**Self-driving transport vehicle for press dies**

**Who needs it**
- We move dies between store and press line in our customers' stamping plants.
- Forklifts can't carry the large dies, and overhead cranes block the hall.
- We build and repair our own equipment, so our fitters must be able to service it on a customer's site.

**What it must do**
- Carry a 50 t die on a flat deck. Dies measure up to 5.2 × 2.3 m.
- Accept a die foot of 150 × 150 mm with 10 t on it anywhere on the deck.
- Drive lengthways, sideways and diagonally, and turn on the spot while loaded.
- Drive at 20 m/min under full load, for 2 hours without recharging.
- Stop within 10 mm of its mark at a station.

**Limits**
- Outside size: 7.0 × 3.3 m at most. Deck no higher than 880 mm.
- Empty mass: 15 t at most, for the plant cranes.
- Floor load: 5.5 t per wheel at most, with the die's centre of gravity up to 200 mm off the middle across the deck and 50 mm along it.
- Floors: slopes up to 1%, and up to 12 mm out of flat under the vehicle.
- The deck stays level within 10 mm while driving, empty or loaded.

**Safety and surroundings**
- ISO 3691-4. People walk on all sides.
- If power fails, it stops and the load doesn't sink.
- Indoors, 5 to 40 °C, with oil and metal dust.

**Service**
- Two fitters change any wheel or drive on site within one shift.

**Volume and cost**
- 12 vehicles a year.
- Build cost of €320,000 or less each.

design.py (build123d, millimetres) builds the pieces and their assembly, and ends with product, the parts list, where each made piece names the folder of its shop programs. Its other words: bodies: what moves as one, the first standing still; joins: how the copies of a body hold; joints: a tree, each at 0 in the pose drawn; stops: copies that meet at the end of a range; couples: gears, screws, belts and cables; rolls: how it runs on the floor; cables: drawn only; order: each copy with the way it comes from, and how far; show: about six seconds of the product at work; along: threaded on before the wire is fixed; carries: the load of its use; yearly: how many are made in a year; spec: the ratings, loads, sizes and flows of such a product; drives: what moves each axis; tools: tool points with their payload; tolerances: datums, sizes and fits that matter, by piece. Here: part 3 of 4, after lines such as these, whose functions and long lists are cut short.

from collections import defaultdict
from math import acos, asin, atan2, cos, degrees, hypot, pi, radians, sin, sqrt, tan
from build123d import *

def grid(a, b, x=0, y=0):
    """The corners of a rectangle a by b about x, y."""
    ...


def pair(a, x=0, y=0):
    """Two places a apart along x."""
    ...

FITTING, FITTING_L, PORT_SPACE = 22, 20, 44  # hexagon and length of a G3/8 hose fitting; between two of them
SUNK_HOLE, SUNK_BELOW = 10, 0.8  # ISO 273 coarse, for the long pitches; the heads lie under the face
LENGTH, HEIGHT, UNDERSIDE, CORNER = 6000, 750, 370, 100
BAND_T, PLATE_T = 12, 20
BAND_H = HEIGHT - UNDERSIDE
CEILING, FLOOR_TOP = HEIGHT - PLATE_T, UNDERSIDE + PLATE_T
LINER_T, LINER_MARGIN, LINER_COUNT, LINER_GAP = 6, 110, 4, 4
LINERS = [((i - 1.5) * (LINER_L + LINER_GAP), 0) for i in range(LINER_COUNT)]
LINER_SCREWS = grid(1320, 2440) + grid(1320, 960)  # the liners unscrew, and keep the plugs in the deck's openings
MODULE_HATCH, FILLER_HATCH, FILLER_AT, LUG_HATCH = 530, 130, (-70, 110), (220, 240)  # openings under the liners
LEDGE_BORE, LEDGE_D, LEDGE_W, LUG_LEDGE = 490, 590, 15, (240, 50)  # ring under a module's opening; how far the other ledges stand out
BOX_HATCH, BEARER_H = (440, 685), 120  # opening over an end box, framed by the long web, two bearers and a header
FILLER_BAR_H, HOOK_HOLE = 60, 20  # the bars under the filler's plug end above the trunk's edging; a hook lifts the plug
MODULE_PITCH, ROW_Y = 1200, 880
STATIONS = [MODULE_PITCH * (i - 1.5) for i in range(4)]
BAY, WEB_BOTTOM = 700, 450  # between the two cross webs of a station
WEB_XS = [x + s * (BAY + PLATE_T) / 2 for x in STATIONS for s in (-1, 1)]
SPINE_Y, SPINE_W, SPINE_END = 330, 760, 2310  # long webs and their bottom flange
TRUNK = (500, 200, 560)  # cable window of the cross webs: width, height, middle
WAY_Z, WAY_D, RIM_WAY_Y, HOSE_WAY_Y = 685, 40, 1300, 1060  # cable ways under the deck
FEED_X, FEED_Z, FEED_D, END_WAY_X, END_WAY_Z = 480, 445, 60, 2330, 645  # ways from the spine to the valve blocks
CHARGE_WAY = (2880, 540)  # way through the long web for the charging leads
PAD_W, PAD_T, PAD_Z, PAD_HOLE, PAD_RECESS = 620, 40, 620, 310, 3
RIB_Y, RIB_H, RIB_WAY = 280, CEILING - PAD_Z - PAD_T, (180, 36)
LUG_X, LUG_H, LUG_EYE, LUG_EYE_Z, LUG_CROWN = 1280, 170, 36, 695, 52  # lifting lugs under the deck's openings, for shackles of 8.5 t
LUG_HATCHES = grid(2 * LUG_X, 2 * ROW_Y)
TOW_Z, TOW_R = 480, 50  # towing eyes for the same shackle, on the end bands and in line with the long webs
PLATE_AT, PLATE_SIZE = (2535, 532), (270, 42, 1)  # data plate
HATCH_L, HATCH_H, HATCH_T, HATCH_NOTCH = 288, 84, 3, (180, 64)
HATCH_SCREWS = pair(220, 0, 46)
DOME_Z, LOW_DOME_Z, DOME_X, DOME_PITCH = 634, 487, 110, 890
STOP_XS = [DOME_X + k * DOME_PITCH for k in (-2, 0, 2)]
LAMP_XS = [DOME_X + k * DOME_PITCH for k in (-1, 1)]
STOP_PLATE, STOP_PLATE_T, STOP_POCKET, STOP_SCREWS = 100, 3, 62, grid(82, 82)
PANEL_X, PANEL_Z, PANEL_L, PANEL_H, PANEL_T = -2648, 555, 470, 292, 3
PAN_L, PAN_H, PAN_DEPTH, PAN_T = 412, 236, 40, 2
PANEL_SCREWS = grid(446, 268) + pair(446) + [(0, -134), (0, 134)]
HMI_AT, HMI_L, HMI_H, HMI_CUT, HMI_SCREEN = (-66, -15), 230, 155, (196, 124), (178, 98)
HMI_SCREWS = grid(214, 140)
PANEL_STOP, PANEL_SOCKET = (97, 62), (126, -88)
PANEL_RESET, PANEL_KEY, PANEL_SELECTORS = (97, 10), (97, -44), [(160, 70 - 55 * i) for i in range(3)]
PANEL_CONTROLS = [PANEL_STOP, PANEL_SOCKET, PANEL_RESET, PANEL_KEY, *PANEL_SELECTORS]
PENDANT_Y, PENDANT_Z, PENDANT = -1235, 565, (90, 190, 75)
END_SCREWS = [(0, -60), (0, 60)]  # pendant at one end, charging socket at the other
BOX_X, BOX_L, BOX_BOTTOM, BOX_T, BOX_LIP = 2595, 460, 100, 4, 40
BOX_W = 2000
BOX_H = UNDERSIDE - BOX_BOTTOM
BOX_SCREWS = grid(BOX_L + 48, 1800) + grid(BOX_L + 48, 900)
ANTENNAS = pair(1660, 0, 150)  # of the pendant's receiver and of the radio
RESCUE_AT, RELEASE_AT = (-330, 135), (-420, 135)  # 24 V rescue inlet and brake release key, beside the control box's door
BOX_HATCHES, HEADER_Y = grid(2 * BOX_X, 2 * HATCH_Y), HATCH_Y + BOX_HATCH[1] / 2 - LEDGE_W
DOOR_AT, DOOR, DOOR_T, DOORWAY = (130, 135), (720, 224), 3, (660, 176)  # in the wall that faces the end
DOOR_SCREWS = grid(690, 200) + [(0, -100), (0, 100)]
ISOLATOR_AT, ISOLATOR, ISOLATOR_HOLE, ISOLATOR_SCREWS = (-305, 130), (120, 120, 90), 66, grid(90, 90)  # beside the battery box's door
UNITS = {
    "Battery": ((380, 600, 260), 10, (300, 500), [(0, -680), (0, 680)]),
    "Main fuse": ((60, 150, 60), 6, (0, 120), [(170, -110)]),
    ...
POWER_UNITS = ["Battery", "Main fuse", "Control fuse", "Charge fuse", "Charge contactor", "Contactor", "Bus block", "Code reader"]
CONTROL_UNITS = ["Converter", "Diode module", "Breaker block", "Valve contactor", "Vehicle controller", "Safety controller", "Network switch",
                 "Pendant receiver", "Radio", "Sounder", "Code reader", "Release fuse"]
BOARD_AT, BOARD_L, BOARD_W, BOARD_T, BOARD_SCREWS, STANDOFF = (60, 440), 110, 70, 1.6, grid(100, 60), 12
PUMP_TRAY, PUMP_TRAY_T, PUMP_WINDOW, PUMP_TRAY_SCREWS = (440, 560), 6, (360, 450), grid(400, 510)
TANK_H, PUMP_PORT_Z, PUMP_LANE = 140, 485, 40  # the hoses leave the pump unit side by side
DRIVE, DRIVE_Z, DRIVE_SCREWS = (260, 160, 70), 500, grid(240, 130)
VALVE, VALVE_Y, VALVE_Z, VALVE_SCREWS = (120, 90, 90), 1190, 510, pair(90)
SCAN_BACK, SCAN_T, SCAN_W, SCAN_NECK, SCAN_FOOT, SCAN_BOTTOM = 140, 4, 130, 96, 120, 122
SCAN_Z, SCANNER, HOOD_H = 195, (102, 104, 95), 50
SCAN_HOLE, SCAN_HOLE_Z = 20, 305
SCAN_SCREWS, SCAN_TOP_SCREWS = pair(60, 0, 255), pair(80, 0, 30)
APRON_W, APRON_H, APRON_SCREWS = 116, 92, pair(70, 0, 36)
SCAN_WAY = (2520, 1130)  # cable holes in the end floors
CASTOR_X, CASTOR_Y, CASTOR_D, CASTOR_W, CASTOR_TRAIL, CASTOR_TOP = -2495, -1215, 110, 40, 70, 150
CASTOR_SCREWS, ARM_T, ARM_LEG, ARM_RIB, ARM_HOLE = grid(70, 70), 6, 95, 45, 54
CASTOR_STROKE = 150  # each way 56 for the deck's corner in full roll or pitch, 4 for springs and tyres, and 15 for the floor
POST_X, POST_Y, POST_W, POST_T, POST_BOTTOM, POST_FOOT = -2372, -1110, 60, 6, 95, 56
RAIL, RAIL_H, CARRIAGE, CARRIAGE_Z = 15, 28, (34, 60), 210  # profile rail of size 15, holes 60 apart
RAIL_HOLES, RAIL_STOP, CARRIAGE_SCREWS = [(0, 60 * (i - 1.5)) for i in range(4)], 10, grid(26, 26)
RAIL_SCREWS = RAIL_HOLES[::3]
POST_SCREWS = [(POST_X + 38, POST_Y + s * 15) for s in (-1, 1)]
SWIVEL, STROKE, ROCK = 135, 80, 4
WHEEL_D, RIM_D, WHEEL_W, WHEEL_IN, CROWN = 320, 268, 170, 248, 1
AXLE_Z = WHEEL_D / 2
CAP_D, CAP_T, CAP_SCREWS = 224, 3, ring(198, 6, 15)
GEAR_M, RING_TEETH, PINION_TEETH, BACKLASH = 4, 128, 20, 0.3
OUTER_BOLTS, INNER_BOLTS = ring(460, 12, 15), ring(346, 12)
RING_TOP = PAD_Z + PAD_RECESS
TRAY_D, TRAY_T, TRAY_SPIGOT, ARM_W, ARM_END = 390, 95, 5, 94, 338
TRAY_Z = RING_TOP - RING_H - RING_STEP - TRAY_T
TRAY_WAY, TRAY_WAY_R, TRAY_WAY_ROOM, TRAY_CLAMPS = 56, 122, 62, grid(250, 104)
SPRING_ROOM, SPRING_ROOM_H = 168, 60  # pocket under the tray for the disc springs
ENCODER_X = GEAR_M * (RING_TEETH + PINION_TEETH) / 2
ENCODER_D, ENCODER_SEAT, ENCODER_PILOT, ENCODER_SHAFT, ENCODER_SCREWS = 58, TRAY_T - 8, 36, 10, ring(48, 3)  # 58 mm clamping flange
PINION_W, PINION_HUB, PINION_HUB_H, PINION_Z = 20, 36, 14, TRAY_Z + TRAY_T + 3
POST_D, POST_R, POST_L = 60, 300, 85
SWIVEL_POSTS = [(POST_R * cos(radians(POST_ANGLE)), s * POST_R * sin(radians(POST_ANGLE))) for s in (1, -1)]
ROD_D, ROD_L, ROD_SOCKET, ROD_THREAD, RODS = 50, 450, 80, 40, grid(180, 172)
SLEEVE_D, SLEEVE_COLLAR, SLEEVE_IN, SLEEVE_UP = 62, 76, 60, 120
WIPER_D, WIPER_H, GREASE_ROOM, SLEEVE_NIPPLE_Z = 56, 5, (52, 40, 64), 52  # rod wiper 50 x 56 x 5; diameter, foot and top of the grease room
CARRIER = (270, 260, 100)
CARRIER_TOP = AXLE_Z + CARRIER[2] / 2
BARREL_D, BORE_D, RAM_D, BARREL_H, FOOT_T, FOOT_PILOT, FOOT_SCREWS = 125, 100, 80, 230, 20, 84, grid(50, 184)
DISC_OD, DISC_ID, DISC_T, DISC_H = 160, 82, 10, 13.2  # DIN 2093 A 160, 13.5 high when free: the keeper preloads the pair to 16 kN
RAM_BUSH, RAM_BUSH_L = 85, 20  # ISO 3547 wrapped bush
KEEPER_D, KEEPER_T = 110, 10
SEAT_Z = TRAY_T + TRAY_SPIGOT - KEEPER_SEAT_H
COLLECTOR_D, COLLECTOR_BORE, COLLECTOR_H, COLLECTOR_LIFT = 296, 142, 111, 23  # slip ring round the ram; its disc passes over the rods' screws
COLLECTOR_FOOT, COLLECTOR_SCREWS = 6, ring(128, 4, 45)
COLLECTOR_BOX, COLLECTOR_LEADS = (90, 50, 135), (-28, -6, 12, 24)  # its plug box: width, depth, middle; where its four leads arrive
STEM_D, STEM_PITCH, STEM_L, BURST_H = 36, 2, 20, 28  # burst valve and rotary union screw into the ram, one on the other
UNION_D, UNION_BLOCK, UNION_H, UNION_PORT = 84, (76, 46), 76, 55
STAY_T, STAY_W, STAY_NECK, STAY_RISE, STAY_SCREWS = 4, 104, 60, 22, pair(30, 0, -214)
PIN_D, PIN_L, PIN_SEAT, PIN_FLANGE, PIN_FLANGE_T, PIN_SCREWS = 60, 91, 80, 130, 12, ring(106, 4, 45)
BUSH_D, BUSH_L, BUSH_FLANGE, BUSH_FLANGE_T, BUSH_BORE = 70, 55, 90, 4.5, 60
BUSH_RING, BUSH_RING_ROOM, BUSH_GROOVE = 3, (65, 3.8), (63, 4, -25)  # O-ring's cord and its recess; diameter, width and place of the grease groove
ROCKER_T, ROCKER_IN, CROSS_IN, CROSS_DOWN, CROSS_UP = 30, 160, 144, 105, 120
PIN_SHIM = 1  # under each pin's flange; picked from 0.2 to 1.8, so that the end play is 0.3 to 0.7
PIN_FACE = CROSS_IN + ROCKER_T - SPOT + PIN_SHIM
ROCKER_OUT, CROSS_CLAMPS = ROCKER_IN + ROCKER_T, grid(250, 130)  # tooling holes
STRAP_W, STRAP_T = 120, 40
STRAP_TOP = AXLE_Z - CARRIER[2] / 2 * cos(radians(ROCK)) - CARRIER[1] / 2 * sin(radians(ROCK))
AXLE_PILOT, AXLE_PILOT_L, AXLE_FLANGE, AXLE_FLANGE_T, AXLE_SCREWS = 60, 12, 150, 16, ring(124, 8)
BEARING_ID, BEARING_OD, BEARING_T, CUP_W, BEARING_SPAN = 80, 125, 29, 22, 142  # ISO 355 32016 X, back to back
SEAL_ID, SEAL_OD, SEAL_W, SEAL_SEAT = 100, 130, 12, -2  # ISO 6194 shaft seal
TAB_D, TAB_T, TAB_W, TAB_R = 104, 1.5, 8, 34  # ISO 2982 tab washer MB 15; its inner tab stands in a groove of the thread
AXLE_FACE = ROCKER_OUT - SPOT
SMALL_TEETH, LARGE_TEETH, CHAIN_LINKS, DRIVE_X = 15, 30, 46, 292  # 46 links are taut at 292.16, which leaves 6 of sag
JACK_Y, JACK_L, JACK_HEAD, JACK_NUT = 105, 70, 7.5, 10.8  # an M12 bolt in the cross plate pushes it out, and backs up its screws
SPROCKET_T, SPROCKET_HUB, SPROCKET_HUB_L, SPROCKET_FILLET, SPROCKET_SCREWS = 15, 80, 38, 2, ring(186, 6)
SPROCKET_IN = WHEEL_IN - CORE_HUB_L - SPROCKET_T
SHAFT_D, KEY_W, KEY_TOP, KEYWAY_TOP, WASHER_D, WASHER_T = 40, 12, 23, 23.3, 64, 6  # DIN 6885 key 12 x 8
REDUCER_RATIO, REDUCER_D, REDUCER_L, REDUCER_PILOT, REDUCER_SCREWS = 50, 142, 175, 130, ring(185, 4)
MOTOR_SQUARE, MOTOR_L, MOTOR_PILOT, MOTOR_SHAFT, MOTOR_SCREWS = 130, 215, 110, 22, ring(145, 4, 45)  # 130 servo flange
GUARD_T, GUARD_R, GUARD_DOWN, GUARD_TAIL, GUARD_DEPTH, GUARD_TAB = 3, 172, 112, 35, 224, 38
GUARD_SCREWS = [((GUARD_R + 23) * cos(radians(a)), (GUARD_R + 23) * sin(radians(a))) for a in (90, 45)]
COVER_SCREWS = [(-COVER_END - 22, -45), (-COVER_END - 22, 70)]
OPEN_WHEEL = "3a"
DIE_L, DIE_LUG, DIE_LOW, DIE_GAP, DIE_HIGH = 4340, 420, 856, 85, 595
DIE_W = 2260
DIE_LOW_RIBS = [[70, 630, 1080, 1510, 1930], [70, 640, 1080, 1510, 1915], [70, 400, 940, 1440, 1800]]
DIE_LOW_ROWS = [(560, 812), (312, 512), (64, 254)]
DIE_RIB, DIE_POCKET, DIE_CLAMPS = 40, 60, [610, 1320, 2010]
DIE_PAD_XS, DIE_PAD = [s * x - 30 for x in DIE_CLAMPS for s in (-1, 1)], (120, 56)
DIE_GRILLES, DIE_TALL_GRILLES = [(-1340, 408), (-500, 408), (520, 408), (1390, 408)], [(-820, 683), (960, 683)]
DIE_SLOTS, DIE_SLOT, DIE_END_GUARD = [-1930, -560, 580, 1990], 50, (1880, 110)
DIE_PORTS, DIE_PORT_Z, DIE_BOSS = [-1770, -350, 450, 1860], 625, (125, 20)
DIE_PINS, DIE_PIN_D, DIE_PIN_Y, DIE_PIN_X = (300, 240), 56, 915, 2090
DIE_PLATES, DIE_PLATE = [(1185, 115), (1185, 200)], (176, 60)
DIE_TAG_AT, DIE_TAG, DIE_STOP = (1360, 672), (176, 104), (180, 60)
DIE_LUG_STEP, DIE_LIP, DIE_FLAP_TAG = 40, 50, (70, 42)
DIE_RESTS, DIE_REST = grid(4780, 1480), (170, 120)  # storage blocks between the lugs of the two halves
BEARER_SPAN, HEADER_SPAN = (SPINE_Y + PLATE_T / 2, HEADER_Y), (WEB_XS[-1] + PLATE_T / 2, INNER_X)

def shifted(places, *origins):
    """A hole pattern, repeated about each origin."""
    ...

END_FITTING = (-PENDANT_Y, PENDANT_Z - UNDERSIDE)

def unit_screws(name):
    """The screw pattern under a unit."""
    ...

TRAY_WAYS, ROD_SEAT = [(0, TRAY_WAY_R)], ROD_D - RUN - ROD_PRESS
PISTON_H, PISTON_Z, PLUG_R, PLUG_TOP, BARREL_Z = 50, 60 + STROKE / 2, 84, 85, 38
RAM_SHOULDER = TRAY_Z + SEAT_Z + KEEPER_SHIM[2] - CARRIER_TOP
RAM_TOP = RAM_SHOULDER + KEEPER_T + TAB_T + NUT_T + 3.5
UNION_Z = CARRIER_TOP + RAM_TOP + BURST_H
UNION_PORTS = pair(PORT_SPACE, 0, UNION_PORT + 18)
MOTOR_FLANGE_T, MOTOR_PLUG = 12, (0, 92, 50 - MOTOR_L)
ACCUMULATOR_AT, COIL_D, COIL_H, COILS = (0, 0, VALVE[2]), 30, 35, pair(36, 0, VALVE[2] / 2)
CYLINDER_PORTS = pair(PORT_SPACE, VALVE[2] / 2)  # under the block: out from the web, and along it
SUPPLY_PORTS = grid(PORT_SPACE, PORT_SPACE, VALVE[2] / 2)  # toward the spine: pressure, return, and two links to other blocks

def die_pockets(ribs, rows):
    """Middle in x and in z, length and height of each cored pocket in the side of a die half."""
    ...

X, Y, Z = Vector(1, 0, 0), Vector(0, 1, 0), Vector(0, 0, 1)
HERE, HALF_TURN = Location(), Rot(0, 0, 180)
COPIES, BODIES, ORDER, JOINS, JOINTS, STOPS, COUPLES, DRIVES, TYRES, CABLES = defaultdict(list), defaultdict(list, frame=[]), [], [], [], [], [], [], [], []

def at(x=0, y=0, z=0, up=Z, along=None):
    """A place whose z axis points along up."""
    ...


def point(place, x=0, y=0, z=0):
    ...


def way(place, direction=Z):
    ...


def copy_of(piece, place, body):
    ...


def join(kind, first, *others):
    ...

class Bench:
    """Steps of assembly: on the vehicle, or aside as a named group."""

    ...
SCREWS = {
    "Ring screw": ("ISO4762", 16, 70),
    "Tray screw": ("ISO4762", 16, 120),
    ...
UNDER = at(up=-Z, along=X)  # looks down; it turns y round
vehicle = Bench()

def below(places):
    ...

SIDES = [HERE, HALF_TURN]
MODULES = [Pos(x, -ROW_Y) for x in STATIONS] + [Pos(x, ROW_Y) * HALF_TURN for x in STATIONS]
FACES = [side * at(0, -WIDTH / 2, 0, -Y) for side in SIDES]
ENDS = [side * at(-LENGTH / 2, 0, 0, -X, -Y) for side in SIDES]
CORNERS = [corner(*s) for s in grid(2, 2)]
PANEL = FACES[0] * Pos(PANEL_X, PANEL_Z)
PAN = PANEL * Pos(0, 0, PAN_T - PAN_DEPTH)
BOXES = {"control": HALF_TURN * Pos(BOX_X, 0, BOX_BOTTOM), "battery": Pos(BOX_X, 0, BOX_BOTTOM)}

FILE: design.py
def weld_frame():
    """MAG fillet welds of 8, upside down on the deck plate. The webs are laid into one another and tacked before any seam is run."""
    deck = vehicle.fit("Deck plate", Pos(0, 0, CEILING), 0)
    cross = vehicle.fit_all("Cross web", at(0, 0, 0, X), [(0, 0, x - PLATE_T / 2) for x in WEB_XS], -BAND_H, direction=Y)
    longs = [vehicle.fit("Long web", side * at(0, PLATE_T / 2 - SPINE_Y, 0, -Y), -BAND_H, direction=Y) for side in SIDES]
    join("weld", deck, *cross)
    for web in longs:
        join("weld", web, deck, *cross)
    for k, module in enumerate(MODULES):
        webs = cross[2 * (k % 4):2 * (k % 4) + 2]
        ribs = vehicle.fit_all("Pad rib", module * at(0, PLATE_T / 2, PAD_Z + PAD_T, -Y), [(0, 0, -RIB_Y), (0, 0, RIB_Y)], -BAND_H, direction=Y)
        join("weld", deck, *ribs)
        join("weld", vehicle.fit("Module ledge", module * Pos(0, 0, CEILING - PLATE_T), -BAND_H), deck, *ribs)
        join("weld", vehicle.fit("Module pad", module * Pos(0, 0, PAD_Z + PAD_T) * UNDER, BAND_H), *webs, *ribs)
    for side, webs in zip(SIDES, (cross[5:7], cross[1:3])):
        for lug in vehicle.fit_all("Lifting lug", side * at(LUG_X, PLATE_T / 2, LUG_EYE_Z, -Y), [(0, 0, -ROW_Y), (0, 0, ROW_Y)], -BAND_H, direction=Y):
            join("weld", lug, deck, *webs)
    ledges = shifted([(0, s * (LUG_HATCH[1] / 2 - LEDGE_W + LUG_LEDGE[1] / 2)) for s in (-1, 1)], *LUG_HATCHES)
    join("weld", deck, *vehicle.fit_all("Lug ledge", Pos(0, 0, CEILING - PLATE_T), ledges, -BAND_H))
    places = [(0, 0, s * (FILLER_HATCH / 2 - LEDGE_W + PLATE_T / 2)) for s in (-1, 1)]
    filler = at(0, FILLER_AT[1] + PLATE_T / 2, CEILING - FILLER_BAR_H / 2, -Y)
    for bar in vehicle.fit_all("Filler bar", filler, places, -BAND_H, direction=Y):
        join("weld", bar, deck, *cross[3:5])
    headers, edge_on = {1: [], -1: []}, CEILING - BEARER_H / 2
    for sx, sy in grid(2, 2):
        header = vehicle.fit("Hatch header", at(sx * sum(HEADER_SPAN) / 2, sy * (HEADER_Y + PLATE_T / 2) + PLATE_T / 2, edge_on, -Y), -BAND_H, direction=Y)
        join("weld", header, deck, cross[-1 if sx > 0 else 0])
        headers[sx].append(header)
        places = [(0, 0, x - PLATE_T / 2) for x, _ in pair(BOX_HATCH[0] - 2 * LEDGE_W + PLATE_T)]
        for bearer in vehicle.fit_all("Hatch bearer", at(sx * BOX_X, sy * sum(BEARER_SPAN) / 2, edge_on, X), places, -BAND_H, direction=Y):
            join("weld", bearer, deck, header, longs[sy > 0])
    join("weld", vehicle.fit("Spine flange", Pos(0, 0, UNDERSIDE), -50), *longs)
    floors = [vehicle.fit("End floor", side * Pos(0, 0, UNDERSIDE), -50) for side in SIDES]
    for floor in floors:
        join("weld", floor, *longs)
    for piece, face in zip(("Near band", "Far band"), FACES):
        join("weld", vehicle.fit(piece, face * Pos(0, UNDERSIDE, -BAND_T), 50), deck, *cross, *floors)
    for end, floor, sx in zip(ENDS, reversed(floors), (-1, 1)):
        band = vehicle.fit("End band", end * Pos(0, UNDERSIDE, -BAND_T), 50)
        join("weld", band, deck, floor, *longs, *headers[sx])
        places = [(0, 0, y - PLATE_T / 2) for y, _ in pair(2 * SPINE_Y)]
        join("weld", band, *vehicle.fit_all("Towing eye", end * at(0, TOW_Z, 0, X, Z), places, 50, direction=X))
    for place in CORNERS:
        right, far = place.position.X > 0, place.position.Y > 0
        join("weld", vehicle.fit("Corner band", place * Pos(0, UNDERSIDE, -BAND_T), 50), deck, "Far band-1" if far else "Near band-1", f"End band-{1 + right}")


def fit_grommets():
    """They line the cable ways of the frame."""
    ways = [("Grommet", f"End floor-{1 + (x < 0)}", Pos(x, y, FLOOR_TOP)) for x, y in grid(2 * SCAN_WAY[0], 2 * SCAN_WAY[1])]
    ways += [("Grommet", f"Long web-{i}", at(END_WAY_X, s * (SPINE_Y + PLATE_T / 2), END_WAY_Z, Y * s)) for i, s in ((1, -1), (2, 1))]
    ways.append(("Large grommet", "Long web-2", at(CHARGE_WAY[0], SPINE_Y + PLATE_T / 2, CHARGE_WAY[1], Y)))
    for i, x in enumerate(WEB_XS, 1):
        ways += [("Grommet", f"Cross web-{i}", at(x + PLATE_T / 2, s * RIM_WAY_Y, WAY_Z, X)) for s in (-1, 1)]
        ways.append(("Trunk edging", f"Cross web-{i}", at(x + PLATE_T / 2, 0, TRUNK[2], X)))
    for k, module in enumerate(MODULES):
        (row, station), web = divmod(k, len(STATIONS)), ROW_Y - SPINE_Y - PLATE_T / 2
        ways.append(("Grommet", f"Cross web-{2 * station + row + 1}", module * at(-BAY / 2 - PLATE_T, ROW_Y - HOSE_WAY_Y, WAY_Z, -X)))
        ways.append(("Large grommet", f"Long web-{row + 1}", module * at(-FEED_X, web, FEED_Z, -Y)))
        ways.append(("Window edging", f"Long web-{row + 1}", module * at(0, web, WAY_Z, -Y)))
    for piece, plate, place in ways:
        join("snap", plate, vehicle.fit(piece, place, 45))


def joint(name, kind, on, place, **more):
    """An axis along the z of a place; the body that it moves has its name."""
    JOINTS.append({"name": name, "type": kind, "on": on, "moves": name, "at": point(place), "axis": way(place), **more})


def wheel_side(module, turn):
    """On a wheel's axis in the middle of its module: x along the side plate, y up, z out to the wheel."""
    return module * turn * at(0, 0, AXLE_Z, -Y)


def fit_lock_nut(bench, face, body=None):
    bench.fit("Tab washer", face, 40, body)
    bench.fit("Lock nut", face * Pos(0, 0, TAB_T), 40, body)


def fit_wheel_drive(bench, side, tag, rocker, roll):
    """Axle, geared motor, wheel, chain and covers on one side plate."""
    wheel, drive, rotor = f"wheel {tag}", f"sprocket {tag}", f"rotor {tag}"
    plate, gear = side * Pos(0, 0, ROCKER_OUT), side * Pos(-DRIVE_X, 0, ROCKER_IN)
    bench.fit("Stub axle", side * Pos(0, 0, AXLE_FACE), 30)
    bench.screw("Screw M12", side * Pos(0, 0, AXLE_FACE + AXLE_FLANGE_T), AXLE_SCREWS)

    # The jack bolt's head bears on the reducer; screwed out, it tightens the chain, and its nut locks it
    jack, tie = Bench(f"jack {tag}", rocker), side * at(0, 0, JACK_Y, -X)
    jack.fit("Jack bolt", tie * Pos(0, 0, DRIVE_X - REDUCER_D / 2 - JACK_HEAD), 0)
    jack.fit("Jack nut", tie * Pos(0, 0, CROSS_IN + ROCKER_T), -JACK_L)
    bench.take(jack, tie, ROCKER_T + 10)

    geared, motor = Bench(f"geared motor {tag}", rocker), gear * Pos(0, 0, -REDUCER_L)
    _, output, sun = geared.unit([("Reducer housing", gear, rocker), ("Reducer output", gear * HALF_TURN, drive), ("Reducer input", gear, rotor)], 0)
    stator, shaft, _ = geared.unit([("Motor stator", motor, rocker), ("Motor rotor", motor, rotor), ("Motor plate", motor * Pos(0, 0, -MOTOR_L), rocker)], -70)
    geared.screw("Motor screw", motor * Pos(0, 0, -MOTOR_FLANGE_T) * UNDER, MOTOR_SCREWS)
    bench.take_round(geared, way(gear, Z * -12), way(gear, X * -40), way(gear, Z * -450))
    bench.screw("Reducer bolt", plate * Pos(-DRIVE_X, 0), REDUCER_SCREWS)
    small = bench.fit("Drive sprocket", side * Pos(-DRIVE_X, 0, SPROCKET_IN) * HALF_TURN, 60, drive)
    bench.fit("End washer", side * Pos(-DRIVE_X, 0, SPROCKET_IN + SPROCKET_T), 20, drive)
    bench.screw("Screw M12", side * Pos(-DRIVE_X, 0, SPROCKET_IN + SPROCKET_T + WASHER_T), [(0, 0)], drive)

    hub, rim = Bench(f"wheel set {tag}", wheel), side * Pos(0, 0, WHEEL_IN) * Rot(0, 0, roll)
    core = hub.fit("Wheel core", rim, 0)
    band, tyre = hub.unit([("Tyre band", rim, wheel), ("Tyre", rim, wheel)], WHEEL_W + 10)
    join("press", core, band)
    for seat in (rim, rim * Pos(0, 0, BEARING_SPAN) * UNDER):
        join("press", core, hub.unit([("Bearing cup", seat, wheel), ("Bearing cone", seat, rocker)], -70)[0])
    join("press", core, hub.fit("Hub seal", rim * Pos(0, 0, SEAL_SEAT), -30))
    large = hub.fit("Wheel sprocket", rim * Pos(0, 0, SPROCKET_IN - WHEEL_IN), -20)
    hub.screw("Screw M10", rim * Pos(0, 0, SPROCKET_IN - WHEEL_IN) * UNDER, SPROCKET_SCREWS)
    bench.take(hub, rim, 240)
    fit_lock_nut(bench, side * Pos(0, 0, WHEEL_IN + BEARING_SPAN))
    bench.fit("Hub cover", rim * Pos(0, 0, WHEEL_W - CAP_T), 20, wheel)
    bench.screw("Hub screw", rim * Pos(0, 0, WHEEL_W), CAP_SCREWS, wheel)
    chain = copy_of("Chain", side * Pos(0, 0, SPROCKET_IN + SPROCKET_T / 2), rocker)
    bench.steps.append({"put": [chain], "in_place": "opened"})
    if tag != OPEN_WHEEL:
        bench.fit("Mudguard", plate, 240)
        bench.fit("Chain cover", plate, 240)
        bench.screw("Guard screw", plate * Pos(0, 0, GUARD_T), GUARD_SCREWS + COVER_SCREWS)

    for name, x in ((wheel, 0), (drive, -DRIVE_X), (rotor, -DRIVE_X)):
        joint(name, "hinge", rocker, at(*point(side, x, 0, SPROCKET_IN), up=Y))
    COUPLES.append({"follows": drive, "drive": wheel, "between": [small, large], "belt": chain})
    COUPLES.append({"follows": rotor, "drive": drive, "ratio": REDUCER_RATIO, "between": [sun, output], "unit": True})
    # 4.8 N m at 3000 rpm, 50:1 and 2:1, 90% efficient
    DRIVES.append({"joint": wheel, "by": [stator, shaft], "rated": 430, "peak": 1200, "speed": 180, "brake": True})
    TYRES.append([wheel, tyre])

def fit_module(n, module):
    """Builds one module on the bench and raises it to its pad."""
    swivel, lift, rocker, pinion = f"swivel {n}", f"lift {n}", f"rocker {n}", f"pinion {n}"
    bench, sides = Bench(f"module {n}", rocker), [wheel_side(module, turn) for turn in SIDES]
    pins = [module * turn * at(0, 0, AXLE_Z, X) for turn in SIDES]
    # MAG fillet welds of 8; the bores and their faces are cut afterwards. The hubs are packed with grease as they are fitted
    plates = [bench.fit("Side plate", sides[0] * Pos(0, 0, ROCKER_IN), 0)]
    ties = [bench.fit("Cross plate", pin * Pos(0, 0, CROSS_IN), 60) for pin in pins] + [bench.fit("Stop strap", module * Pos(0, 0, STRAP_TOP - STRAP_T), -80)]
    plates.append(bench.fit("Side plate", sides[1] * Pos(0, 0, ROCKER_IN), 40))
    for plate in plates:
        join("weld", plate, *ties)

    leg, deck = Bench(f"leg {n}", lift), module * Pos(0, 0, CARRIER_TOP)
    carrier = leg.fit("Carrier", module * Pos(0, 0, AXLE_Z), 0)
    for pin in pins:
        bush = leg.fit("Rocker bush", pin * Pos(0, 0, CARRIER[0] / 2), BUSH_L + 10)
        join("press", bush, carrier, leg.fit("Bush ring", pin * Pos(0, 0, CARRIER[0] / 2 + BUSH_FLANGE_T - BUSH_RING_ROOM[1] / 2), 10))
    for x, y in RODS:
        seat = deck * Pos(x, y) * Rot(0, 0, -90 if y > 0 else 90)
        sleeve = leg.fit("Guide sleeve", seat, SLEEVE_IN + 10)
        join("press", sleeve, carrier, leg.fit("Rod wiper", seat * Pos(0, 0, SLEEVE_UP - WIPER_H), 15),
             leg.fit("Rod wiper", seat * Pos(0, 0, WIPER_H - SLEEVE_IN) * UNDER, SLEEVE_IN))
        leg.fit("Grease nipple", seat * at(SLEEVE_COLLAR / 2, 0, SLEEVE_NIPPLE_Z, X), 10)
    _, barrel, ram = leg.unit([("Cylinder foot", deck, lift), ("Cylinder barrel", deck, lift), ("Cylinder ram", deck, swivel)], SLEEVE_UP + 40)
    leg.screw("Screw M12", deck * Pos(0, 0, FOOT_T), FOOT_SCREWS)
    bench.take(leg, deck, 300)
    for pin in pins:
        bench.fit("Pin shim", pin * Pos(0, 0, PIN_FACE - PIN_SHIM), 10)
        bench.fit("Rocker pin", pin * Pos(0, 0, PIN_FACE), PIN_L + 10)
        bench.screw("Screw M10", pin * Pos(0, 0, PIN_FACE + PIN_FLANGE_T), PIN_SCREWS)
        bench.fit("Grease nipple", pin * Pos(0, 0, PIN_FACE + PIN_FLANGE_T), 10)
    for side, letter in zip(sides, "ab"):
        fit_wheel_drive(bench, side, f"{n}{letter}", rocker, WHEEL_ROLL.get(f"{n}{letter}", 0))

    top, tray, race = Bench(f"turntable {n}", swivel), module * Pos(0, 0, TRAY_Z), module * Pos(0, 0, RING_TOP)
    lug, crown, faced = top.fit("Tray", tray, 0), tray * Pos(0, 0, TRAY_T + TRAY_SPIGOT), tray * Pos(0, 0, SEAT_Z)
    join("press", lug, top.fit("Ram bush", faced * Pos(0, 0, -RAM_BUSH_L), RAM_BUSH_L + 10))
    join("press", lug, *top.fit_all("Guide rod", tray * Pos(0, 0, ROD_SOCKET), RODS, -ROD_SOCKET - 10))
    top.screw("Rod screw", crown, RODS)
    sensor = tray * Pos(ENCODER_X, 0, ENCODER_SEAT)
    top.unit([("Swivel encoder", sensor, swivel), ("Encoder shaft", sensor, pinion)], -ENCODER_SEAT - 35)
    top.screw("Rail screw", tray * Pos(ENCODER_X, 0, TRAY_T), ENCODER_SCREWS)
    gear = top.fit("Encoder pinion", module * Pos(ENCODER_X, 0, PINION_Z + PINION_HUB_H + PINION_W) * UNDER, -50, pinion)
    top.screw("Set screw", module * at(ENCODER_X + ENCODER_SHAFT / 2 - 1 + SCREWS["Set screw"][2], 0, PINION_Z + PINION_HUB_H / 2, X), [(0, 0)], pinion)
    join("snap", lug, *top.fit_all("Tray grommet", crown, TRAY_WAYS, 50))
    teeth, _ = top.unit([("Slewing ring, outer", race, "frame"), ("Slewing ring, inner", race, swivel)], 70)
    top.screw("Tray screw", tray * UNDER, INNER_BOLTS)
    waist = tray * Pos(0, 0, SPRING_ROOM_H - DISC_H)
    bench.fit("Disc spring", waist * UNDER, -110, swivel)
    bench.fit("Disc spring", waist, 110, swivel)
    bench.take(top, tray, ROD_L + 70)
    bench.fit("Keeper shim", faced, 70, swivel)
    bench.fit("Ram keeper", deck * Pos(0, 0, RAM_SHOULDER), 70, swivel)
    fit_lock_nut(bench, deck * Pos(0, 0, RAM_SHOULDER + KEEPER_T), swivel)
    bench.fit("Burst valve", deck * Pos(0, 0, RAM_TOP), STEM_L + 10, swivel)

    posts = vehicle.fit_all("Stop post", module * Pos(0, 0, PAD_Z) * UNDER, below(SWIVEL_POSTS), BAND_H)
    vehicle.screw("Post screw", module * Pos(0, 0, PAD_Z - POST_L) * UNDER, SWIVEL_POSTS)
    vehicle.take(bench, module, -PAD_Z - 20)
    # From above, through the deck's opening
    pad, union = module * Pos(0, 0, PAD_Z + PAD_T), module * Pos(0, 0, UNION_Z)
    vehicle.screw("Ring screw", pad, OUTER_BOLTS)
    vehicle.unit([("Slip ring rotor", faced, swivel), ("Slip ring stator", faced, "frame")], 200)
    vehicle.screw("Screw M6", faced * Pos(0, 0, COLLECTOR_FOOT), COLLECTOR_SCREWS, swivel)
    vehicle.fit("Union stay", pad, 100)
    vehicle.screw("Guard screw", pad * Pos(0, 0, STAY_T), STAY_SCREWS)
    vehicle.unit([("Union spindle", union, swivel), ("Union housing", union, "frame")], 150)

    # Steering on the spot under the die is short-time duty: 500 to 980 N m a wheel for 4.5 s a quarter turn, within the drives' peak.
    joint(swivel, "hinge", "frame", race, range=[-SWIVEL, SWIVEL])
    joint(lift, "slide", swivel, deck * UNDER, range=[-STROKE / 2, STROKE / 2])
    joint(rocker, "hinge", lift, module * at(0, 0, AXLE_Z, X), range=[-ROCK, ROCK], after={lift: -STROKE / 2})
    joint(pinion, "hinge", swivel, sensor)
    COUPLES.append({"follows": pinion, "drive": swivel, "ratio": RING_TEETH / PINION_TEETH, "between": [gear, teeth]})
    STOPS.extend({"joint": swivel, "at": s * SWIVEL, "between": [lug, post]} for s, post in zip((1, -1), posts))
    STOPS.extend({"joint": lift, "at": s * STROKE / 2, "between": [barrel, ram]} for s in (1, -1))
    STOPS.extend({"joint": rocker, "at": s * ROCK, "between": [carrier, ties[2]]} for s in (1, -1))
    DRIVES.append({"joint": lift, "by": [barrel, ram], "rated": 125000, "peak": 157000, "speed": 8, "brake": True})


def drive_seat(module):
    return module * at(0, ROW_Y - SPINE_Y + PLATE_T / 2, DRIVE_Z, Y, -X)


def valve_seat(module):
    return module * at(-BAY / 2 - PLATE_T, ROW_Y - VALVE_Y, VALVE_Z, -X, -Y)


def fit_unit(bench, name, floor, t):
    """Stands a unit on a sheet whose underside is floor, and screws it from below."""
    screw, places = UNITS[name][1], UNITS[name][3]
    bench.fit_all(name, floor * Pos(0, 0, t), places, BOX_H + 20)
    bench.screw("Box screw" if screw == 10 else "Screw M6", floor * UNDER, below(shifted(unit_screws(name), *places)))


def fit_equipment():
    for module in MODULES:
        seat = drive_seat(module)
        through_window = way(seat, Z * 130), -Z * BAND_H
        vehicle.bring("Servo drive", seat, [(0, 0)], *through_window)
        vehicle.bring("Screw M6", seat * Pos(0, 0, 6), DRIVE_SCREWS, *through_window)
        seat = valve_seat(module)
        vehicle.bring("Valve block", seat, [(0, 0)], way(seat, X * 30), -Z * BAND_H)
        vehicle.bring("Screw M10", seat * Pos(0, 0, 15), VALVE_SCREWS, way(seat, Z * 108), -Z * BAND_H)
        vehicle.bring("Accumulator", seat, [ACCUMULATOR_AT], way(seat, Z * 20), way(seat, X * 70), -Z * BAND_H)
    pump, floor = Bench("pump set"), Pos(0, 0, UNDERSIDE - PUMP_TRAY_T)
    pump.fit("Pump tray", floor, 0)
    fit_unit(pump, "Pump unit", floor, PUMP_TRAY_T)
    vehicle.take(pump, floor, -300)
    vehicle.screw("Box screw", floor * UNDER, PUMP_TRAY_SCREWS)


def fit_box(kind, tub, units):
    box, floor = Bench(f"{kind} box"), BOXES[kind]
    shell = box.fit(tub, floor, 0)
    # MAG corner welds
    join("weld", shell, *[box.fit("Box end", floor * side * at(0, BOX_T - BOX_W / 2, 0, -Y), 30) for side in SIDES])
    if kind == "battery":
        wall = floor * at(BOX_L / 2, *ISOLATOR_AT, X)
        box.bring("Isolator", wall, [(0, 0, -BOX_T)], way(wall, Z * -45), Z * BOX_H)
        box.screw("Screw M6", wall, ISOLATOR_SCREWS)
    for name in units:
        fit_unit(box, name, floor, BOX_T)
    if kind == "control":
        wall = floor * at(BOX_L / 2, 0, 0, X)
        box.fit_all("Antenna", wall, ANTENNAS, 30)
        box.fit("Release switch", wall * Pos(*RELEASE_AT), 50)
        box.fit("Rescue inlet", wall * Pos(*RESCUE_AT), 50)
        box.fit_all("Panel nut M22", wall * Pos(0, 0, -BOX_T) * UNDER, below([*ANTENNAS, RELEASE_AT]), 45)
        box.fit("Panel nut M30", wall * Pos(*RESCUE_AT, -BOX_T) * UNDER, 45)
        board = floor * Pos(*BOARD_AT, BOX_T)
        box.fit_all("Board spacer", board, BOARD_SCREWS, BOX_H)
        box.screw("Short screw M4", board * Pos(0, 0, -BOX_T) * UNDER, BOARD_SCREWS)
        box.fit("Output board", board * Pos(0, 0, STANDOFF), BOX_H)
        box.screw("Short screw M4", board * Pos(0, 0, STANDOFF + BOARD_T), BOARD_SCREWS)
    vehicle.take(box, floor, -100)
    vehicle.screw("Box screw", floor * Pos(0, 0, BOX_H - BOX_T) * UNDER, BOX_SCREWS)
    door = floor * at(BOX_L / 2, *DOOR_AT, X)
    vehicle.fit("Box door", door, 20)
    vehicle.screw("Cover screw", door * Pos(0, 0, DOOR_T), DOOR_SCREWS)


def fit_palm_button(place):
    button, face = Bench(f"stop button {len(COPIES['Button plate']) + 1}"), place * Pos(0, 0, STOP_PLATE_T)
    button.fit("Button plate", place, 0)
    button.unit([("Palm stop button", face, None), ("Palm button cap", face, None)], 70)
    button.fit("Panel nut M30", place * UNDER, 70)
    vehicle.take(button, place, 70)
    vehicle.screw("Cover screw", face, STOP_SCREWS)


PALM_BUTTONS = [face * Pos(x, DOME_Z) for face in FACES for x in STOP_XS] + [c * Pos(0, DOME_Z) for c in CORNERS]
LAMPS = [face * Pos(x, DOME_Z) for face in FACES for x in LAMP_XS] + [c * Pos(0, LOW_DOME_Z) for c in CORNERS]
FITTINGS = [end * Pos(END_FITTING[0], PENDANT_Z) for end in ENDS]


def fit_outside():
    for place in LAMPS:
        vehicle.fit("Signal lamp", place, 50)
    for place in PALM_BUTTONS:
        fit_palm_button(place)
    for face in FACES:
        hatches = [(x, UNDERSIDE) for x in STATIONS]
        vehicle.fit_all("Wheel hatch", face, hatches, 20)
        vehicle.screw("Cover screw", face * Pos(0, 0, HATCH_T), shifted(HATCH_SCREWS, *hatches))
    join("glue", vehicle.fit("Data plate", FACES[0] * Pos(*PLATE_AT), 20), "Near band-1")
    for piece, place in zip(("Pendant", "Charging socket"), FITTINGS):
        vehicle.fit(piece, place, 50)
        vehicle.screw("Screw M6", place * Pos(0, 0, 6), END_SCREWS)

    panel = Bench("operator panel")
    # TIG stitch welds behind the bezel
    join("weld", panel.fit("Panel bezel", PANEL, 0), panel.fit("Panel pan", PAN * Pos(0, 0, -PAN_T), -20))
    join("glue", *panel.unit([("Touch panel", PAN * Pos(*HMI_AT), None), ("Touch screen", PAN * Pos(*HMI_AT), None)], 90))
    panel.screw("Short screw M4", PAN * Pos(*HMI_AT, -PAN_T) * UNDER, HMI_SCREWS)
    panel.unit([("Panel stop button", PAN * Pos(*PANEL_STOP), None), ("Stop button cap", PAN * Pos(*PANEL_STOP), None)], 90)
    panel.unit([("Mode switch", PAN * Pos(*PANEL_KEY), None), ("Mode key", PAN * Pos(*PANEL_KEY), None)], 90)
    for piece, places in (("Push button", [PANEL_RESET]), ("Selector switch", PANEL_SELECTORS), ("Service socket", [PANEL_SOCKET])):
        panel.fit_all(piece, PAN, places, 90)
    panel.fit_all("Panel nut M22", PAN * Pos(0, 0, -PAN_T) * UNDER, below(PANEL_CONTROLS), 50)
    vehicle.take(panel, PANEL, 110)
    vehicle.screw("Cover screw", PANEL * Pos(0, 0, PANEL_T), PANEL_SCREWS)

    for n, place in enumerate(CORNERS, 1):
        flange = place * at(0, UNDERSIDE, 0, -Y, -X)
        vehicle.fit("Corner apron", flange, 30)
        vehicle.screw("Guard screw", flange * Pos(0, 0, SCAN_T), APRON_SCREWS)
        eye, back = Bench(f"scanner set {n}"), place * Pos(0, 0, -SCAN_BACK)
        join("snap", eye.fit("Scanner bracket", back * Pos(0, 0, -SCAN_T), 0), eye.fit("Small grommet", back * Pos(0, SCAN_HOLE_Z, -SCAN_T) * UNDER, 15))
        eye.unit([("Safety scanner", back * Pos(0, SCAN_Z), None), ("Scanner window", back * at(0, SCAN_Z, 54, -Y), None),
                  ("Scanner plug", back * at(0, SCAN_Z + SCANNER[2], 45, Y), None)], 130)
        eye.screw("Hub screw", back * Pos(0, 0, -SCAN_T) * UNDER, below(SCAN_SCREWS))
        vehicle.take(eye, back, -110, Y)
        vehicle.screw("Guard screw", flange * Pos(0, SCAN_BACK, SCAN_T), SCAN_TOP_SCREWS)


CASTOR = Pos(CASTOR_X, CASTOR_Y, CASTOR_TOP)


def fit_castor():
    """A trailing wheel that measures the way; its weight keeps it on the floor at every height of the deck."""
    slide, swivel, wheel = "castor lift", "castor swivel", "castor wheel"
    bench, guide = Bench("castor set"), at(POST_X, POST_Y, CARRIAGE_Z, -X, -Y)
    axle = CASTOR * at(CASTOR_TRAIL, 0, CASTOR_D / 2 - CASTOR_TOP, Y)
    bench.fit("Castor post", at(POST_X, POST_Y, 0, X), 0)
    rail, carriage = bench.unit([("Guide rail", guide, None), ("Rail carriage", guide, slide)], 30)
    bench.screw("Rail screw", guide * Pos(0, 0, 9.7), RAIL_SCREWS)
    bench.fit("Castor arm", CASTOR, -30, slide, X)
    bench.screw("Screw M4", guide * Pos(0, 0, RAIL_H + ARM_T), CARRIAGE_SCREWS, slide)
    bench.unit([("Castor head", CASTOR, slide), ("Castor encoder", CASTOR, slide), ("Castor fork", CASTOR, swivel), ("Castor wheel", axle, wheel)], -120)
    bench.screw("Guard screw", CASTOR * Pos(0, 0, ARM_T), CASTOR_SCREWS, slide)
    vehicle.take(bench, CASTOR, -300)
    vehicle.screw("Guard screw", Pos(0, 0, UNDERSIDE - POST_T) * UNDER, below(POST_SCREWS))
    # The floor lifts it and it falls back by its weight; it goes down as the cylinders raise the deck
    joint(slide, "slide", "frame", CASTOR * UNDER, range=[-CASTOR_STROKE / 2, CASTOR_STROKE / 2], holds_by="load")
    joint(swivel, "hinge", slide, CASTOR)
    joint(wheel, "hinge", swivel, axle)
    STOPS.extend({"joint": slide, "at": end, "between": [rail, carriage]} for end in (-CASTOR_STROKE / 2, CASTOR_STROKE / 2))
    TYRES.append([wheel, "Castor wheel-1"])


def close_deck():
    ledges = Pos(0, 0, CEILING)
    for k, plug in enumerate(vehicle.fit_all("Module plug", ledges, [point(module)[:2] for module in MODULES], 40), 1):
        join("rests", plug, f"Module ledge-{k}")
    for k, plug in enumerate(vehicle.fit_all("Lug plug", ledges, LUG_HATCHES, 40), 1):
        join("rests", plug, f"Lug ledge-{2 * k - 1}", f"Lug ledge-{2 * k}")
    for k, plug in enumerate(vehicle.fit_all("Box plug", ledges, BOX_HATCHES, 40), 1):
        join("rests", plug, f"Hatch bearer-{2 * k - 1}", f"Hatch bearer-{2 * k}", f"Hatch header-{k}")
    join("rests", vehicle.fit("Filler plug", ledges * Pos(*FILLER_AT), 40), "Filler bar-1", "Filler bar-2")
    vehicle.fit_all("Deck liner", Pos(0, 0, HEIGHT), LINERS, 20)
    vehicle.screw("Liner screw", Pos(0, 0, HEIGHT + LINER_T - SUNK_BELOW), shifted(LINER_SCREWS, *LINERS))


def load_die():
    low = Pos(0, 0, HEIGHT + LINER_T)
    high = low * Pos(0, 0, DIE_LOW + DIE_GAP)
    parts = [("Lower die", low), ("Die spacer", low * Pos(0, 0, DIE_LOW)), ("Upper die", high)]
    floor = at(0, DIE_POCKET - DIE_W / 2, 0, -Y)
    for side in SIDES:
        parts += [(f"Die flap {round(length)}", side * low * floor * Pos(x, z)) for x, z, length, _ in die_pockets(DIE_LOW_RIBS[2:], DIE_LOW_ROWS[2:]) if x]
        parts += [("Die end guard", side * low * floor * Pos(x, z)) for x, z in pair(2 * DIE_END_GUARD[0], 0, sum(DIE_LOW_ROWS[2]) / 2)]
        parts += [("Die lifting pin", side * half * at(DIE_PIN_X, s * DIE_PIN_Y, z, X)) for half, z in zip((low, high), DIE_PINS) for s in (-1, 1)]
    for piece, places in (("Die grille", DIE_GRILLES), ("Die tall grille", DIE_TALL_GRILLES), ("Die tag", [DIE_TAG_AT])):
        parts += [(piece, low * floor * Pos(x, z)) for x, z in places]
    parts += [("Die flap tag", low * floor * Pos(x - (length / 2 - 65) * (1 if x > -400 else -1), z - 45, DIE_POCKET - 20))
              for x, z, length, _ in die_pockets(DIE_LOW_RIBS[2:], DIE_LOW_ROWS[2:]) if x]
    parts += [("Die storage block", low * Pos(x, y, DIE_LOW - DIE_LUG_STEP)) for x, y in DIE_RESTS]
    parts += [("Die air port", low * floor * Pos(x, DIE_PORT_Z, DIE_BOSS[1])) for x in DIE_PORTS]
    parts += [("Die plate", high * floor * Pos(x, z)) for x, z in DIE_PLATES] + [("Die stop block", low * floor * Pos(0, DIE_LOW + DIE_GAP / 2))]
    parts += [("Die clamping pad", high * at(x, -DIE_W / 2, DIE_HIGH - 24, -Y)) for middle in DIE_PAD_XS for x, _ in pair(DIE_PAD[0] + DIE_SLOT, middle)]
    join("rests", vehicle.unit([(piece, place, None) for piece, place in parts], 100)[0], *[f"Deck liner-{i + 1}" for i in range(LINER_COUNT)])


WHEEL_ROLL = {"1a": -12, "2a": 24, "3a": -12, "4a": 24}
weld_frame()
fit_grommets()
for number, module_place in enumerate(MODULES, 1):
    fit_module(number, module_place)
fit_equipment()
fit_outside()
fit_box("control", "Control tub", CONTROL_UNITS)
fit_box("battery", "Battery tub", POWER_UNITS)
fit_castor()
close_deck()
load_die()


# ================================================================ cables and hoses
def cable(d, colour, *stations):
    """Each station is a place, a point and a heading in that place, and the body that holds it if that isn't the frame."""
    through = [[body[0] if body else "frame", point(place, *spot), way(place, Vector(heading).normalized())] for place, spot, heading, *body in stations]
    CABLES.append({"d": d, "finish": f"{colour} rubber", "through": through})


def lid(box, unit, x=0, y=0, copy=0, heading=-Z):
    """A terminal on top of a unit in an end box."""
    (u, v), height = UNITS[unit][3][copy], UNITS[unit][0][2]
    return BOXES[box], (u + x, v + y, BOX_T + height), heading


def jumper(d, colour, start, end):
    """An arch from one upright terminal to another."""
    a, b = Vector(point(start[0], *start[1])), Vector(point(end[0], *end[1]))
    span = Vector(b.X - a.X, b.Y - a.Y, 0)
    crown = (a + b) / 2 + Z * (abs(a.Z - b.Z) / 2 + min(span.length / 2, 5.5 * d + 30))
    cable(d, colour, (*start[:2], Z), (HERE, tuple(crown), span), (*end[:2], -Z))


def back(*stations):
    """The same way, run in the other direction."""
    return [(place, spot, -Vector(heading), *body) for place, spot, heading, *body in reversed(stations)]


def up_from(terminal, z=400):
    """From a terminal straight up through the window of the end floor."""
    x, y, _ = point(terminal[0], *terminal[1])
    return (*terminal[:2], Z), (HERE, (x, y, z), Z)


def across(terminal, z=300):
    """Along the control box from its near side, and down to a terminal."""
    x, y, _ = point(terminal[0], *terminal[1])
    return (HERE, (x, -330, z), Y), (HERE, (x, y - 70, z), Y), terminal


def spine(y, z=635):
    """From the battery end to the control end, through the cross webs' windows and over the pump unit."""
    return [(HERE, (x, y, z), -X) for x in (WEB_XS[-1] + 30, WEB_XS[0] - 30)]


def safety(x, y):
    return lid("control", "Safety controller", x, y)


def controller(x, y):
    return lid("control", "Vehicle controller", x, y)


def breaker(x, y):
    return lid("control", "Breaker block", x, y)


def diodes(x, y):
    return lid("control", "Diode module", x, y)


def network(port):
    """The switch's ports stand in two rows."""
    return lid("control", "Network switch", 36 * (port % 2) - 18, 50 - 30 * (port // 2))


def behind_wall(spot, depth, u=0, v=0):
    """A terminal of a device in the control box's end wall."""
    return BOXES["control"], (BOX_L / 2 - depth, spot[0] + u, spot[1] + v), -X


DRIVE_TOP, DRIVE_Y, DRIVE_END = DRIVE_Z + DRIVE[1] / 2 - 5, ROW_Y - SPINE_Y + PLATE_T / 2 + 46, DRIVE[0] / 2 - 22
PLUG_Y, PLUG_Z = REDUCER_L - ROCKER_IN - MOTOR_PLUG[2], AXLE_Z + MOTOR_PLUG[1]
LANE_Y, LINK_Y = 228, 200
VALVE_X, VALVE_OFF = -BAY / 2 - PLATE_T, ROW_Y - VALVE_Y
HOSE_D, MOTOR_CABLE_D = 13, 18
LINKS, CROSS_LINK = [(1, 2), (3, 4), (5, 6), (7, 8)], (2, 5)


def wire_module(n, m):
    swivel, lift, rocker = f"swivel {n}", f"lift {n}", f"rocker {n}"

    # Four leads lie still from the drive to the slip ring, between the heads of two ring screws; nothing bends as the module swivels
    for x, d, colour in zip(COLLECTOR_LEADS, (MOTOR_CABLE_D, MOTOR_CABLE_D, 6, 6), ("black", "black", "grey", "grey")):
        cable(d, colour, *[(m, (x, DRIVE_Y, z), Z) for z in (DRIVE_TOP, WAY_Z - 58)],
              *[(m, (x, y, WAY_Z), -Y) for y in (DRIVE_Y - 58, COLLECTOR_BOX[2] + COLLECTOR_BOX[1] / 2)])

    def from_rotor(u, v):
        """From a gland of the slip ring's rotor, down through the tray."""
        return [(m, (u, v, TRAY_Z + z), -Z, swivel) for z in (SEAT_Z + COLLECTOR_LIFT, 10)]

    # Under the tray the motor cables hang free, at least 30 longer than stroke and tilt ask
    cable(MOTOR_CABLE_D, "black", *from_rotor(10, TRAY_WAY_R + 4), (m, (80, 128, 412), X, swivel), (m, (235, 60, 375), (0.6, -1, -0.2), rocker),
          (m, (DRIVE_X, -95, 345), -Y, rocker), (m, (DRIVE_X, -PLUG_Y, PLUG_Z), -Z, rocker))
    cable(MOTOR_CABLE_D, "black", *from_rotor(-10, TRAY_WAY_R + 4), (m, (-80, 128, 412), -X, swivel), (m, (-215, 140, 405), (-1, 0.25, -0.15), rocker),
          (m, (-DRIVE_X, PLUG_Y, PLUG_Z), -Z, rocker))
    cable(6, "grey", *from_rotor(4, TRAY_WAY_R - 16), (m, (42, 74, 444), (1, -1.3, 0), swivel), (m, (150, 5, 442), X, swivel),
          (m, (ENCODER_X - 45, 0, 442), X, swivel), (m, (ENCODER_X, 0, TRAY_Z + ENCODER_SEAT - 74), Z, swivel))
    # The stroke sensor's lead ends in one loose turn
    cable(6, "grey", *from_rotor(-4, TRAY_WAY_R - 16), (m, (-26, 100, 400), (-0.2, 1, -0.9), lift), (m, (0, 128, 378), (1, 0, -0.4), lift),
          (m, (28, 104, 358), (0, -1, -0.6), lift), (m, (0, PLUG_R, CARRIER_TOP + PLUG_TOP), -Z, lift))

    # Two hoses from the valve block to the rotary union. Both ends are on the frame, so neither swivel nor stroke moves them
    for k, ((u, v), (port, z)) in enumerate(zip(CYLINDER_PORTS[::-1], UNION_PORTS)):
        x, y, lane = VALVE_X - u, VALVE_OFF - v, ROW_Y - HOSE_WAY_Y + 8 - 16 * k
        cable(HOSE_D, "black", (m, (x, y, VALVE_Z - VALVE[1] / 2 - FITTING_L), -Z), (m, (x - 15, y - 15, 330), -Z),
              (m, (-478 + 16 * k, -245 - 5 * k, 255 + 10 * k), (-0.25 - 0.2 * k, 1, 0)), (m, (-496, -160 - 20 * k, 340), Z), (m, (-492, lane, 590), Z),
              (m, (VALVE_X - 30, lane, WAY_Z), X), (m, (VALVE_X + 60, lane, WAY_Z), X), (m, (-95 + 20 * k, -140 - 25 * k, UNION_Z + z), X),
              (m, (port, -UNION_BLOCK[1] - FITTING_L, UNION_Z + z), Y))
    cable(7, "grey", (m, (-DRIVE_END, DRIVE_Y - 10, DRIVE_Z - 60), -X), (m, (-235, DRIVE_Y + 45, 455), (-1, 0.5, 0.25)),
          (m, (VALVE_X - 10, DRIVE_Y + 69, 472), -X), (m, (-FEED_X - 21, DRIVE_Y - 40, FEED_Z), -Y), (m, (-FEED_X - 21, DRIVE_Y - 100, FEED_Z), -Y),
          (m, (VALVE_X - 100, VALVE_OFF + 300, VALVE_Z + 20), (0, -1, 0.15)),
          *[(m, (VALVE_X - COILS[0][1], VALVE_OFF + COILS[1][0] + y, VALVE_Z + (VALVE[1] + COIL_H) / 2), -Y) for y in (100, COIL_D / 2)])

    # Pressure and return hose from the pump unit, along the spine and out to the valve block
    side = -1 if n <= len(STATIONS) else 1
    length, width, _ = UNITS["Pump unit"][0]
    for k in range(2):
        feed, _, z = point(m, *to_valve(m, k)[0][1])
        end = 1 if feed > 0 else -1
        lane = side * (50 + PUMP_LANE * (2 * (abs(feed) < 1500) + ((k == 0) == (side == end))))
        if abs(feed) < length / 2:
            start = [(HERE, (point(m, -FEED_X + PUMP_LANE * (0.5 - k))[0], side * width / 2, z), Y * side)]
        else:
            start = [(HERE, (x, lane, PUMP_PORT_Z), X * end) for x in (end * length / 2, feed - end * 100)]
        cable(HOSE_D, "black", *start, *to_valve(m, k))

    # 48 V from the bus block, 50 mm2 a pole
    station = STATIONS[(n - 1) % 4]
    for pole, colour in enumerate(("red", "black")):
        k = 2 * ((n - 1) % 4) + pole
        rail = [(HERE, (x, side * LANE_Y, 625 - 17 * k), -X) for x in (WEB_XS[-1] + 30, station + BAY / 2 - 20)]
        cable(15, colour, *up_from(lid("battery", "Bus block", -30, side * (40 + 27 * k))), *rail,
              (HERE, (station + DRIVE_END, side * 290, DRIVE_Z + 55 - 30 * pole), -X))

    # From drive to drive along each side: 24 V in 2 x 6 mm2, CAN, the two stop channels, the safety bus, the valves' switched 24 V, and brake release
    for d, colour, row, z, source in ((13, "blue", 0, 520, breaker(20 * side, -45)), (7, "violet", 0, 505, controller(60, -side * 100)),
                                      (6, "yellow", 0, 494, safety(20, 78 - 12 * side)), (7, "green", 1, 505, safety(-10, 78 - 12 * side)),
                                      (9, "orange", 1, 518, lid("control", "Valve contactor", 0, -12 * side, 1)), (8, "white", 1, 531, None)):
        lane, plug = [side * (LANE_Y - 18 * row), z], [side * (275 + 25 * row), 2 * z - 540 - 20 * row]
        before = station - MODULE_PITCH
        if station != STATIONS[0]:
            last = [(HERE, (before + DRIVE_END, *plug), X), (HERE, (before + BAY / 2 - 20, *lane), X)]
        elif source:
            last = up_from(source)
        else:
            last = [behind_wall(RELEASE_AT, 42, 0, -5 * side), (BOXES["control"], (110, -330, 250 - 10 * side), Y),
                    (BOXES["control"], (105, -205 - 15 * side, 340), (-0.3, 0.2, 1))]
        cable(d, colour, *last, (HERE, (station - BAY / 2 - 50, *lane), X), (HERE, (station - BAY / 2 + 20, *lane), X), (HERE, (station - DRIVE_END, *plug), X))


def to_valve(m, port):
    """Out of the spine by the feed hole, and to one of the valve block's four fittings on that side."""
    (u, v), (a, b) = SUPPLY_PORTS[port], grid(18, 18)[port]
    return [*[(m, (-FEED_X - a, DRIVE_Y - y, FEED_Z + b), -Y) for y in (40, 100)],
            *[(m, (VALVE_X - u, VALVE_OFF + VALVE[0] / 2 + y, VALVE_Z + v), -Y) for y in (250, FITTING_L)]]


def link_valves():
    """Linked cylinders share their load: four pairs under the die, and with the cross link open three groups when the deck is empty."""
    for numbers in LINKS:
        first, second = (to_valve(MODULES[n - 1], 3) for n in numbers)
        (a, y, _), (b, _, _) = (point(run[0][0], *run[0][1]) for run in (first, second))
        cable(HOSE_D, "black", *back(*first), *[(HERE, (x, LINK_Y if y > 0 else -LINK_Y, 488), X) for x in (a + 100, b - 100)], *second)
    first, second = (to_valve(MODULES[n - 1], 2) for n in CROSS_LINK)
    cable(HOSE_D, "black", *back(*first), (HERE, (-MODULE_PITCH, 0, 420), (-0.6, 1, 0)), *second)

def wire_power():
    box, pack = BOXES["battery"], UNITS["Battery"][3][1][1] - UNITS["Battery"][0][1] / 2
    (y, z), wall = ISOLATOR_AT, BOX_L / 2 - BOX_T
    # Each pack has its own fuse and plug, and leads of 120 mm2
    cable(20, "red", (box, (50, -pack, 150), Y), (box, (wall - ISOLATOR[2], y + 10, 150), X))
    cable(20, "red", (box, (100, pack, 240), -Y), (box, (100, 0, 245), -Y), (box, (140, -190, 275), (0.35, -1, 0)), (box, (170, y + 40, z + ISOLATOR[1] / 2), -Z))
    for s in (-1, 1):
        cable(20, "black", (box, (-120, s * pack, 180), Y * -s), lid("battery", "Bus block", 30, s * 235))
    # Laminated copper straps of 32 x 10: isolator, main fuse, the two contactors, bus block
    cable(14, "red", (box, (158, y + ISOLATOR[0] / 2, 140), Y), lid("battery", "Main fuse", -12, -58))
    jumper(14, "red", lid("battery", "Main fuse", -12, 55), lid("battery", "Contactor", 24, -12))
    jumper(14, "red", lid("battery", "Contactor", -5, 26), lid("battery", "Contactor", -5, -26, 1))
    jumper(14, "red", lid("battery", "Contactor", -22, 15, 1), lid("battery", "Bus block", 30, 110))
    for colour, y in (("red", -13), ("black", 13)):
        cable(15, colour, *up_from(lid("battery", "Bus block", -30, y)), spine(y, 560)[0], (HERE, (300, y, 560), -X), (HERE, (150, y, 560), -X))

    # Charging: two poles of 70 mm2, the pilot, and the charger's own 24 V
    def from_socket(u, v):
        x, z = CHARGE_WAY[0] + u, CHARGE_WAY[1] + v
        return (FITTINGS[1], (u, v, -BAND_T - 20), -Z), (HERE, (x, 1120, z + 15), -Y), (HERE, (x, SPINE_Y + 30, z), -Y), (HERE, (x, SPINE_Y - 30, z), -Y)

    cable(17, "red", *from_socket(-10, -4), (HERE, (2790, 195, 490), (-0.7, 0, -1)), (HERE, (2748, 240, 340), (0, 0.35, -1)),
          lid("battery", "Charge contactor", -14, 5))
    jumper(17, "red", lid("battery", "Charge contactor", 15, 12), lid("battery", "Charge fuse", 5, 25))
    jumper(17, "red", lid("battery", "Charge fuse", 5, -35), lid("battery", "Main fuse", 14, -58))
    cable(17, "black", *from_socket(10, -4), (HERE, (2760, 150, 536), -X), (HERE, (2600, 150, 520), -X), *back(*up_from(lid("battery", "Bus block", 30, 180))))
    cable(6, "yellow", *from_socket(0, 14), (HERE, (2780, 110, 620), -X), *spine(65), *back(*up_from(safety(-40, 15))))
    cable(8, "blue", *from_socket(0, -18), (HERE, (2830, 120, 520), (-0.5, -1, 0.1)), (HERE, (2600, -105, 590), -X), *spine(-105),
          (HERE, (-2380, -150, 630), (-1, -0.5, -0.5)), (HERE, (-2455, -235, 420), -Z), (HERE, (-2450, -330, 290), -Y), diodes(-20, -25))

    # To the control box: 48 V for the converter, a cable of its own for each coil, the code reader's Ethernet, and the packs' CAN
    jumper(6, "red", lid("battery", "Main fuse", 14, -25), lid("battery", "Control fuse", -8, -25))
    for d, colour, y, start, end in ((6, "red", -85, lid("battery", "Control fuse", -8, 25), lid("control", "Converter", -35, -34)),
                                     (6, "black", -70, lid("battery", "Bus block", 30, -70), lid("control", "Converter", -60, -34)),
                                     (7, "yellow", 20, lid("battery", "Contactor", -25, -20), safety(-40, 90)),
                                     (7, "yellow", 35, lid("battery", "Contactor", 25, 10, 1), safety(-40, 65)),
                                     (6, "yellow", 50, lid("battery", "Charge contactor", -5, -24), safety(-40, 40)),
                                     (7, "green", 120, lid("battery", "Code reader", 0, -20), network(0))):
        cable(d, colour, *up_from(start), *spine(y), *back(*up_from(end)))
    cable(6, "violet", (box, (-60, pack, 235), -Y), (box, (-60, -pack, 235), -Y))
    cable(6, "violet", (box, (-80, -pack, 235), Y), (box, (-80, -190, 320), Z), *spine(-40), *back(*up_from(controller(-70, 40))))
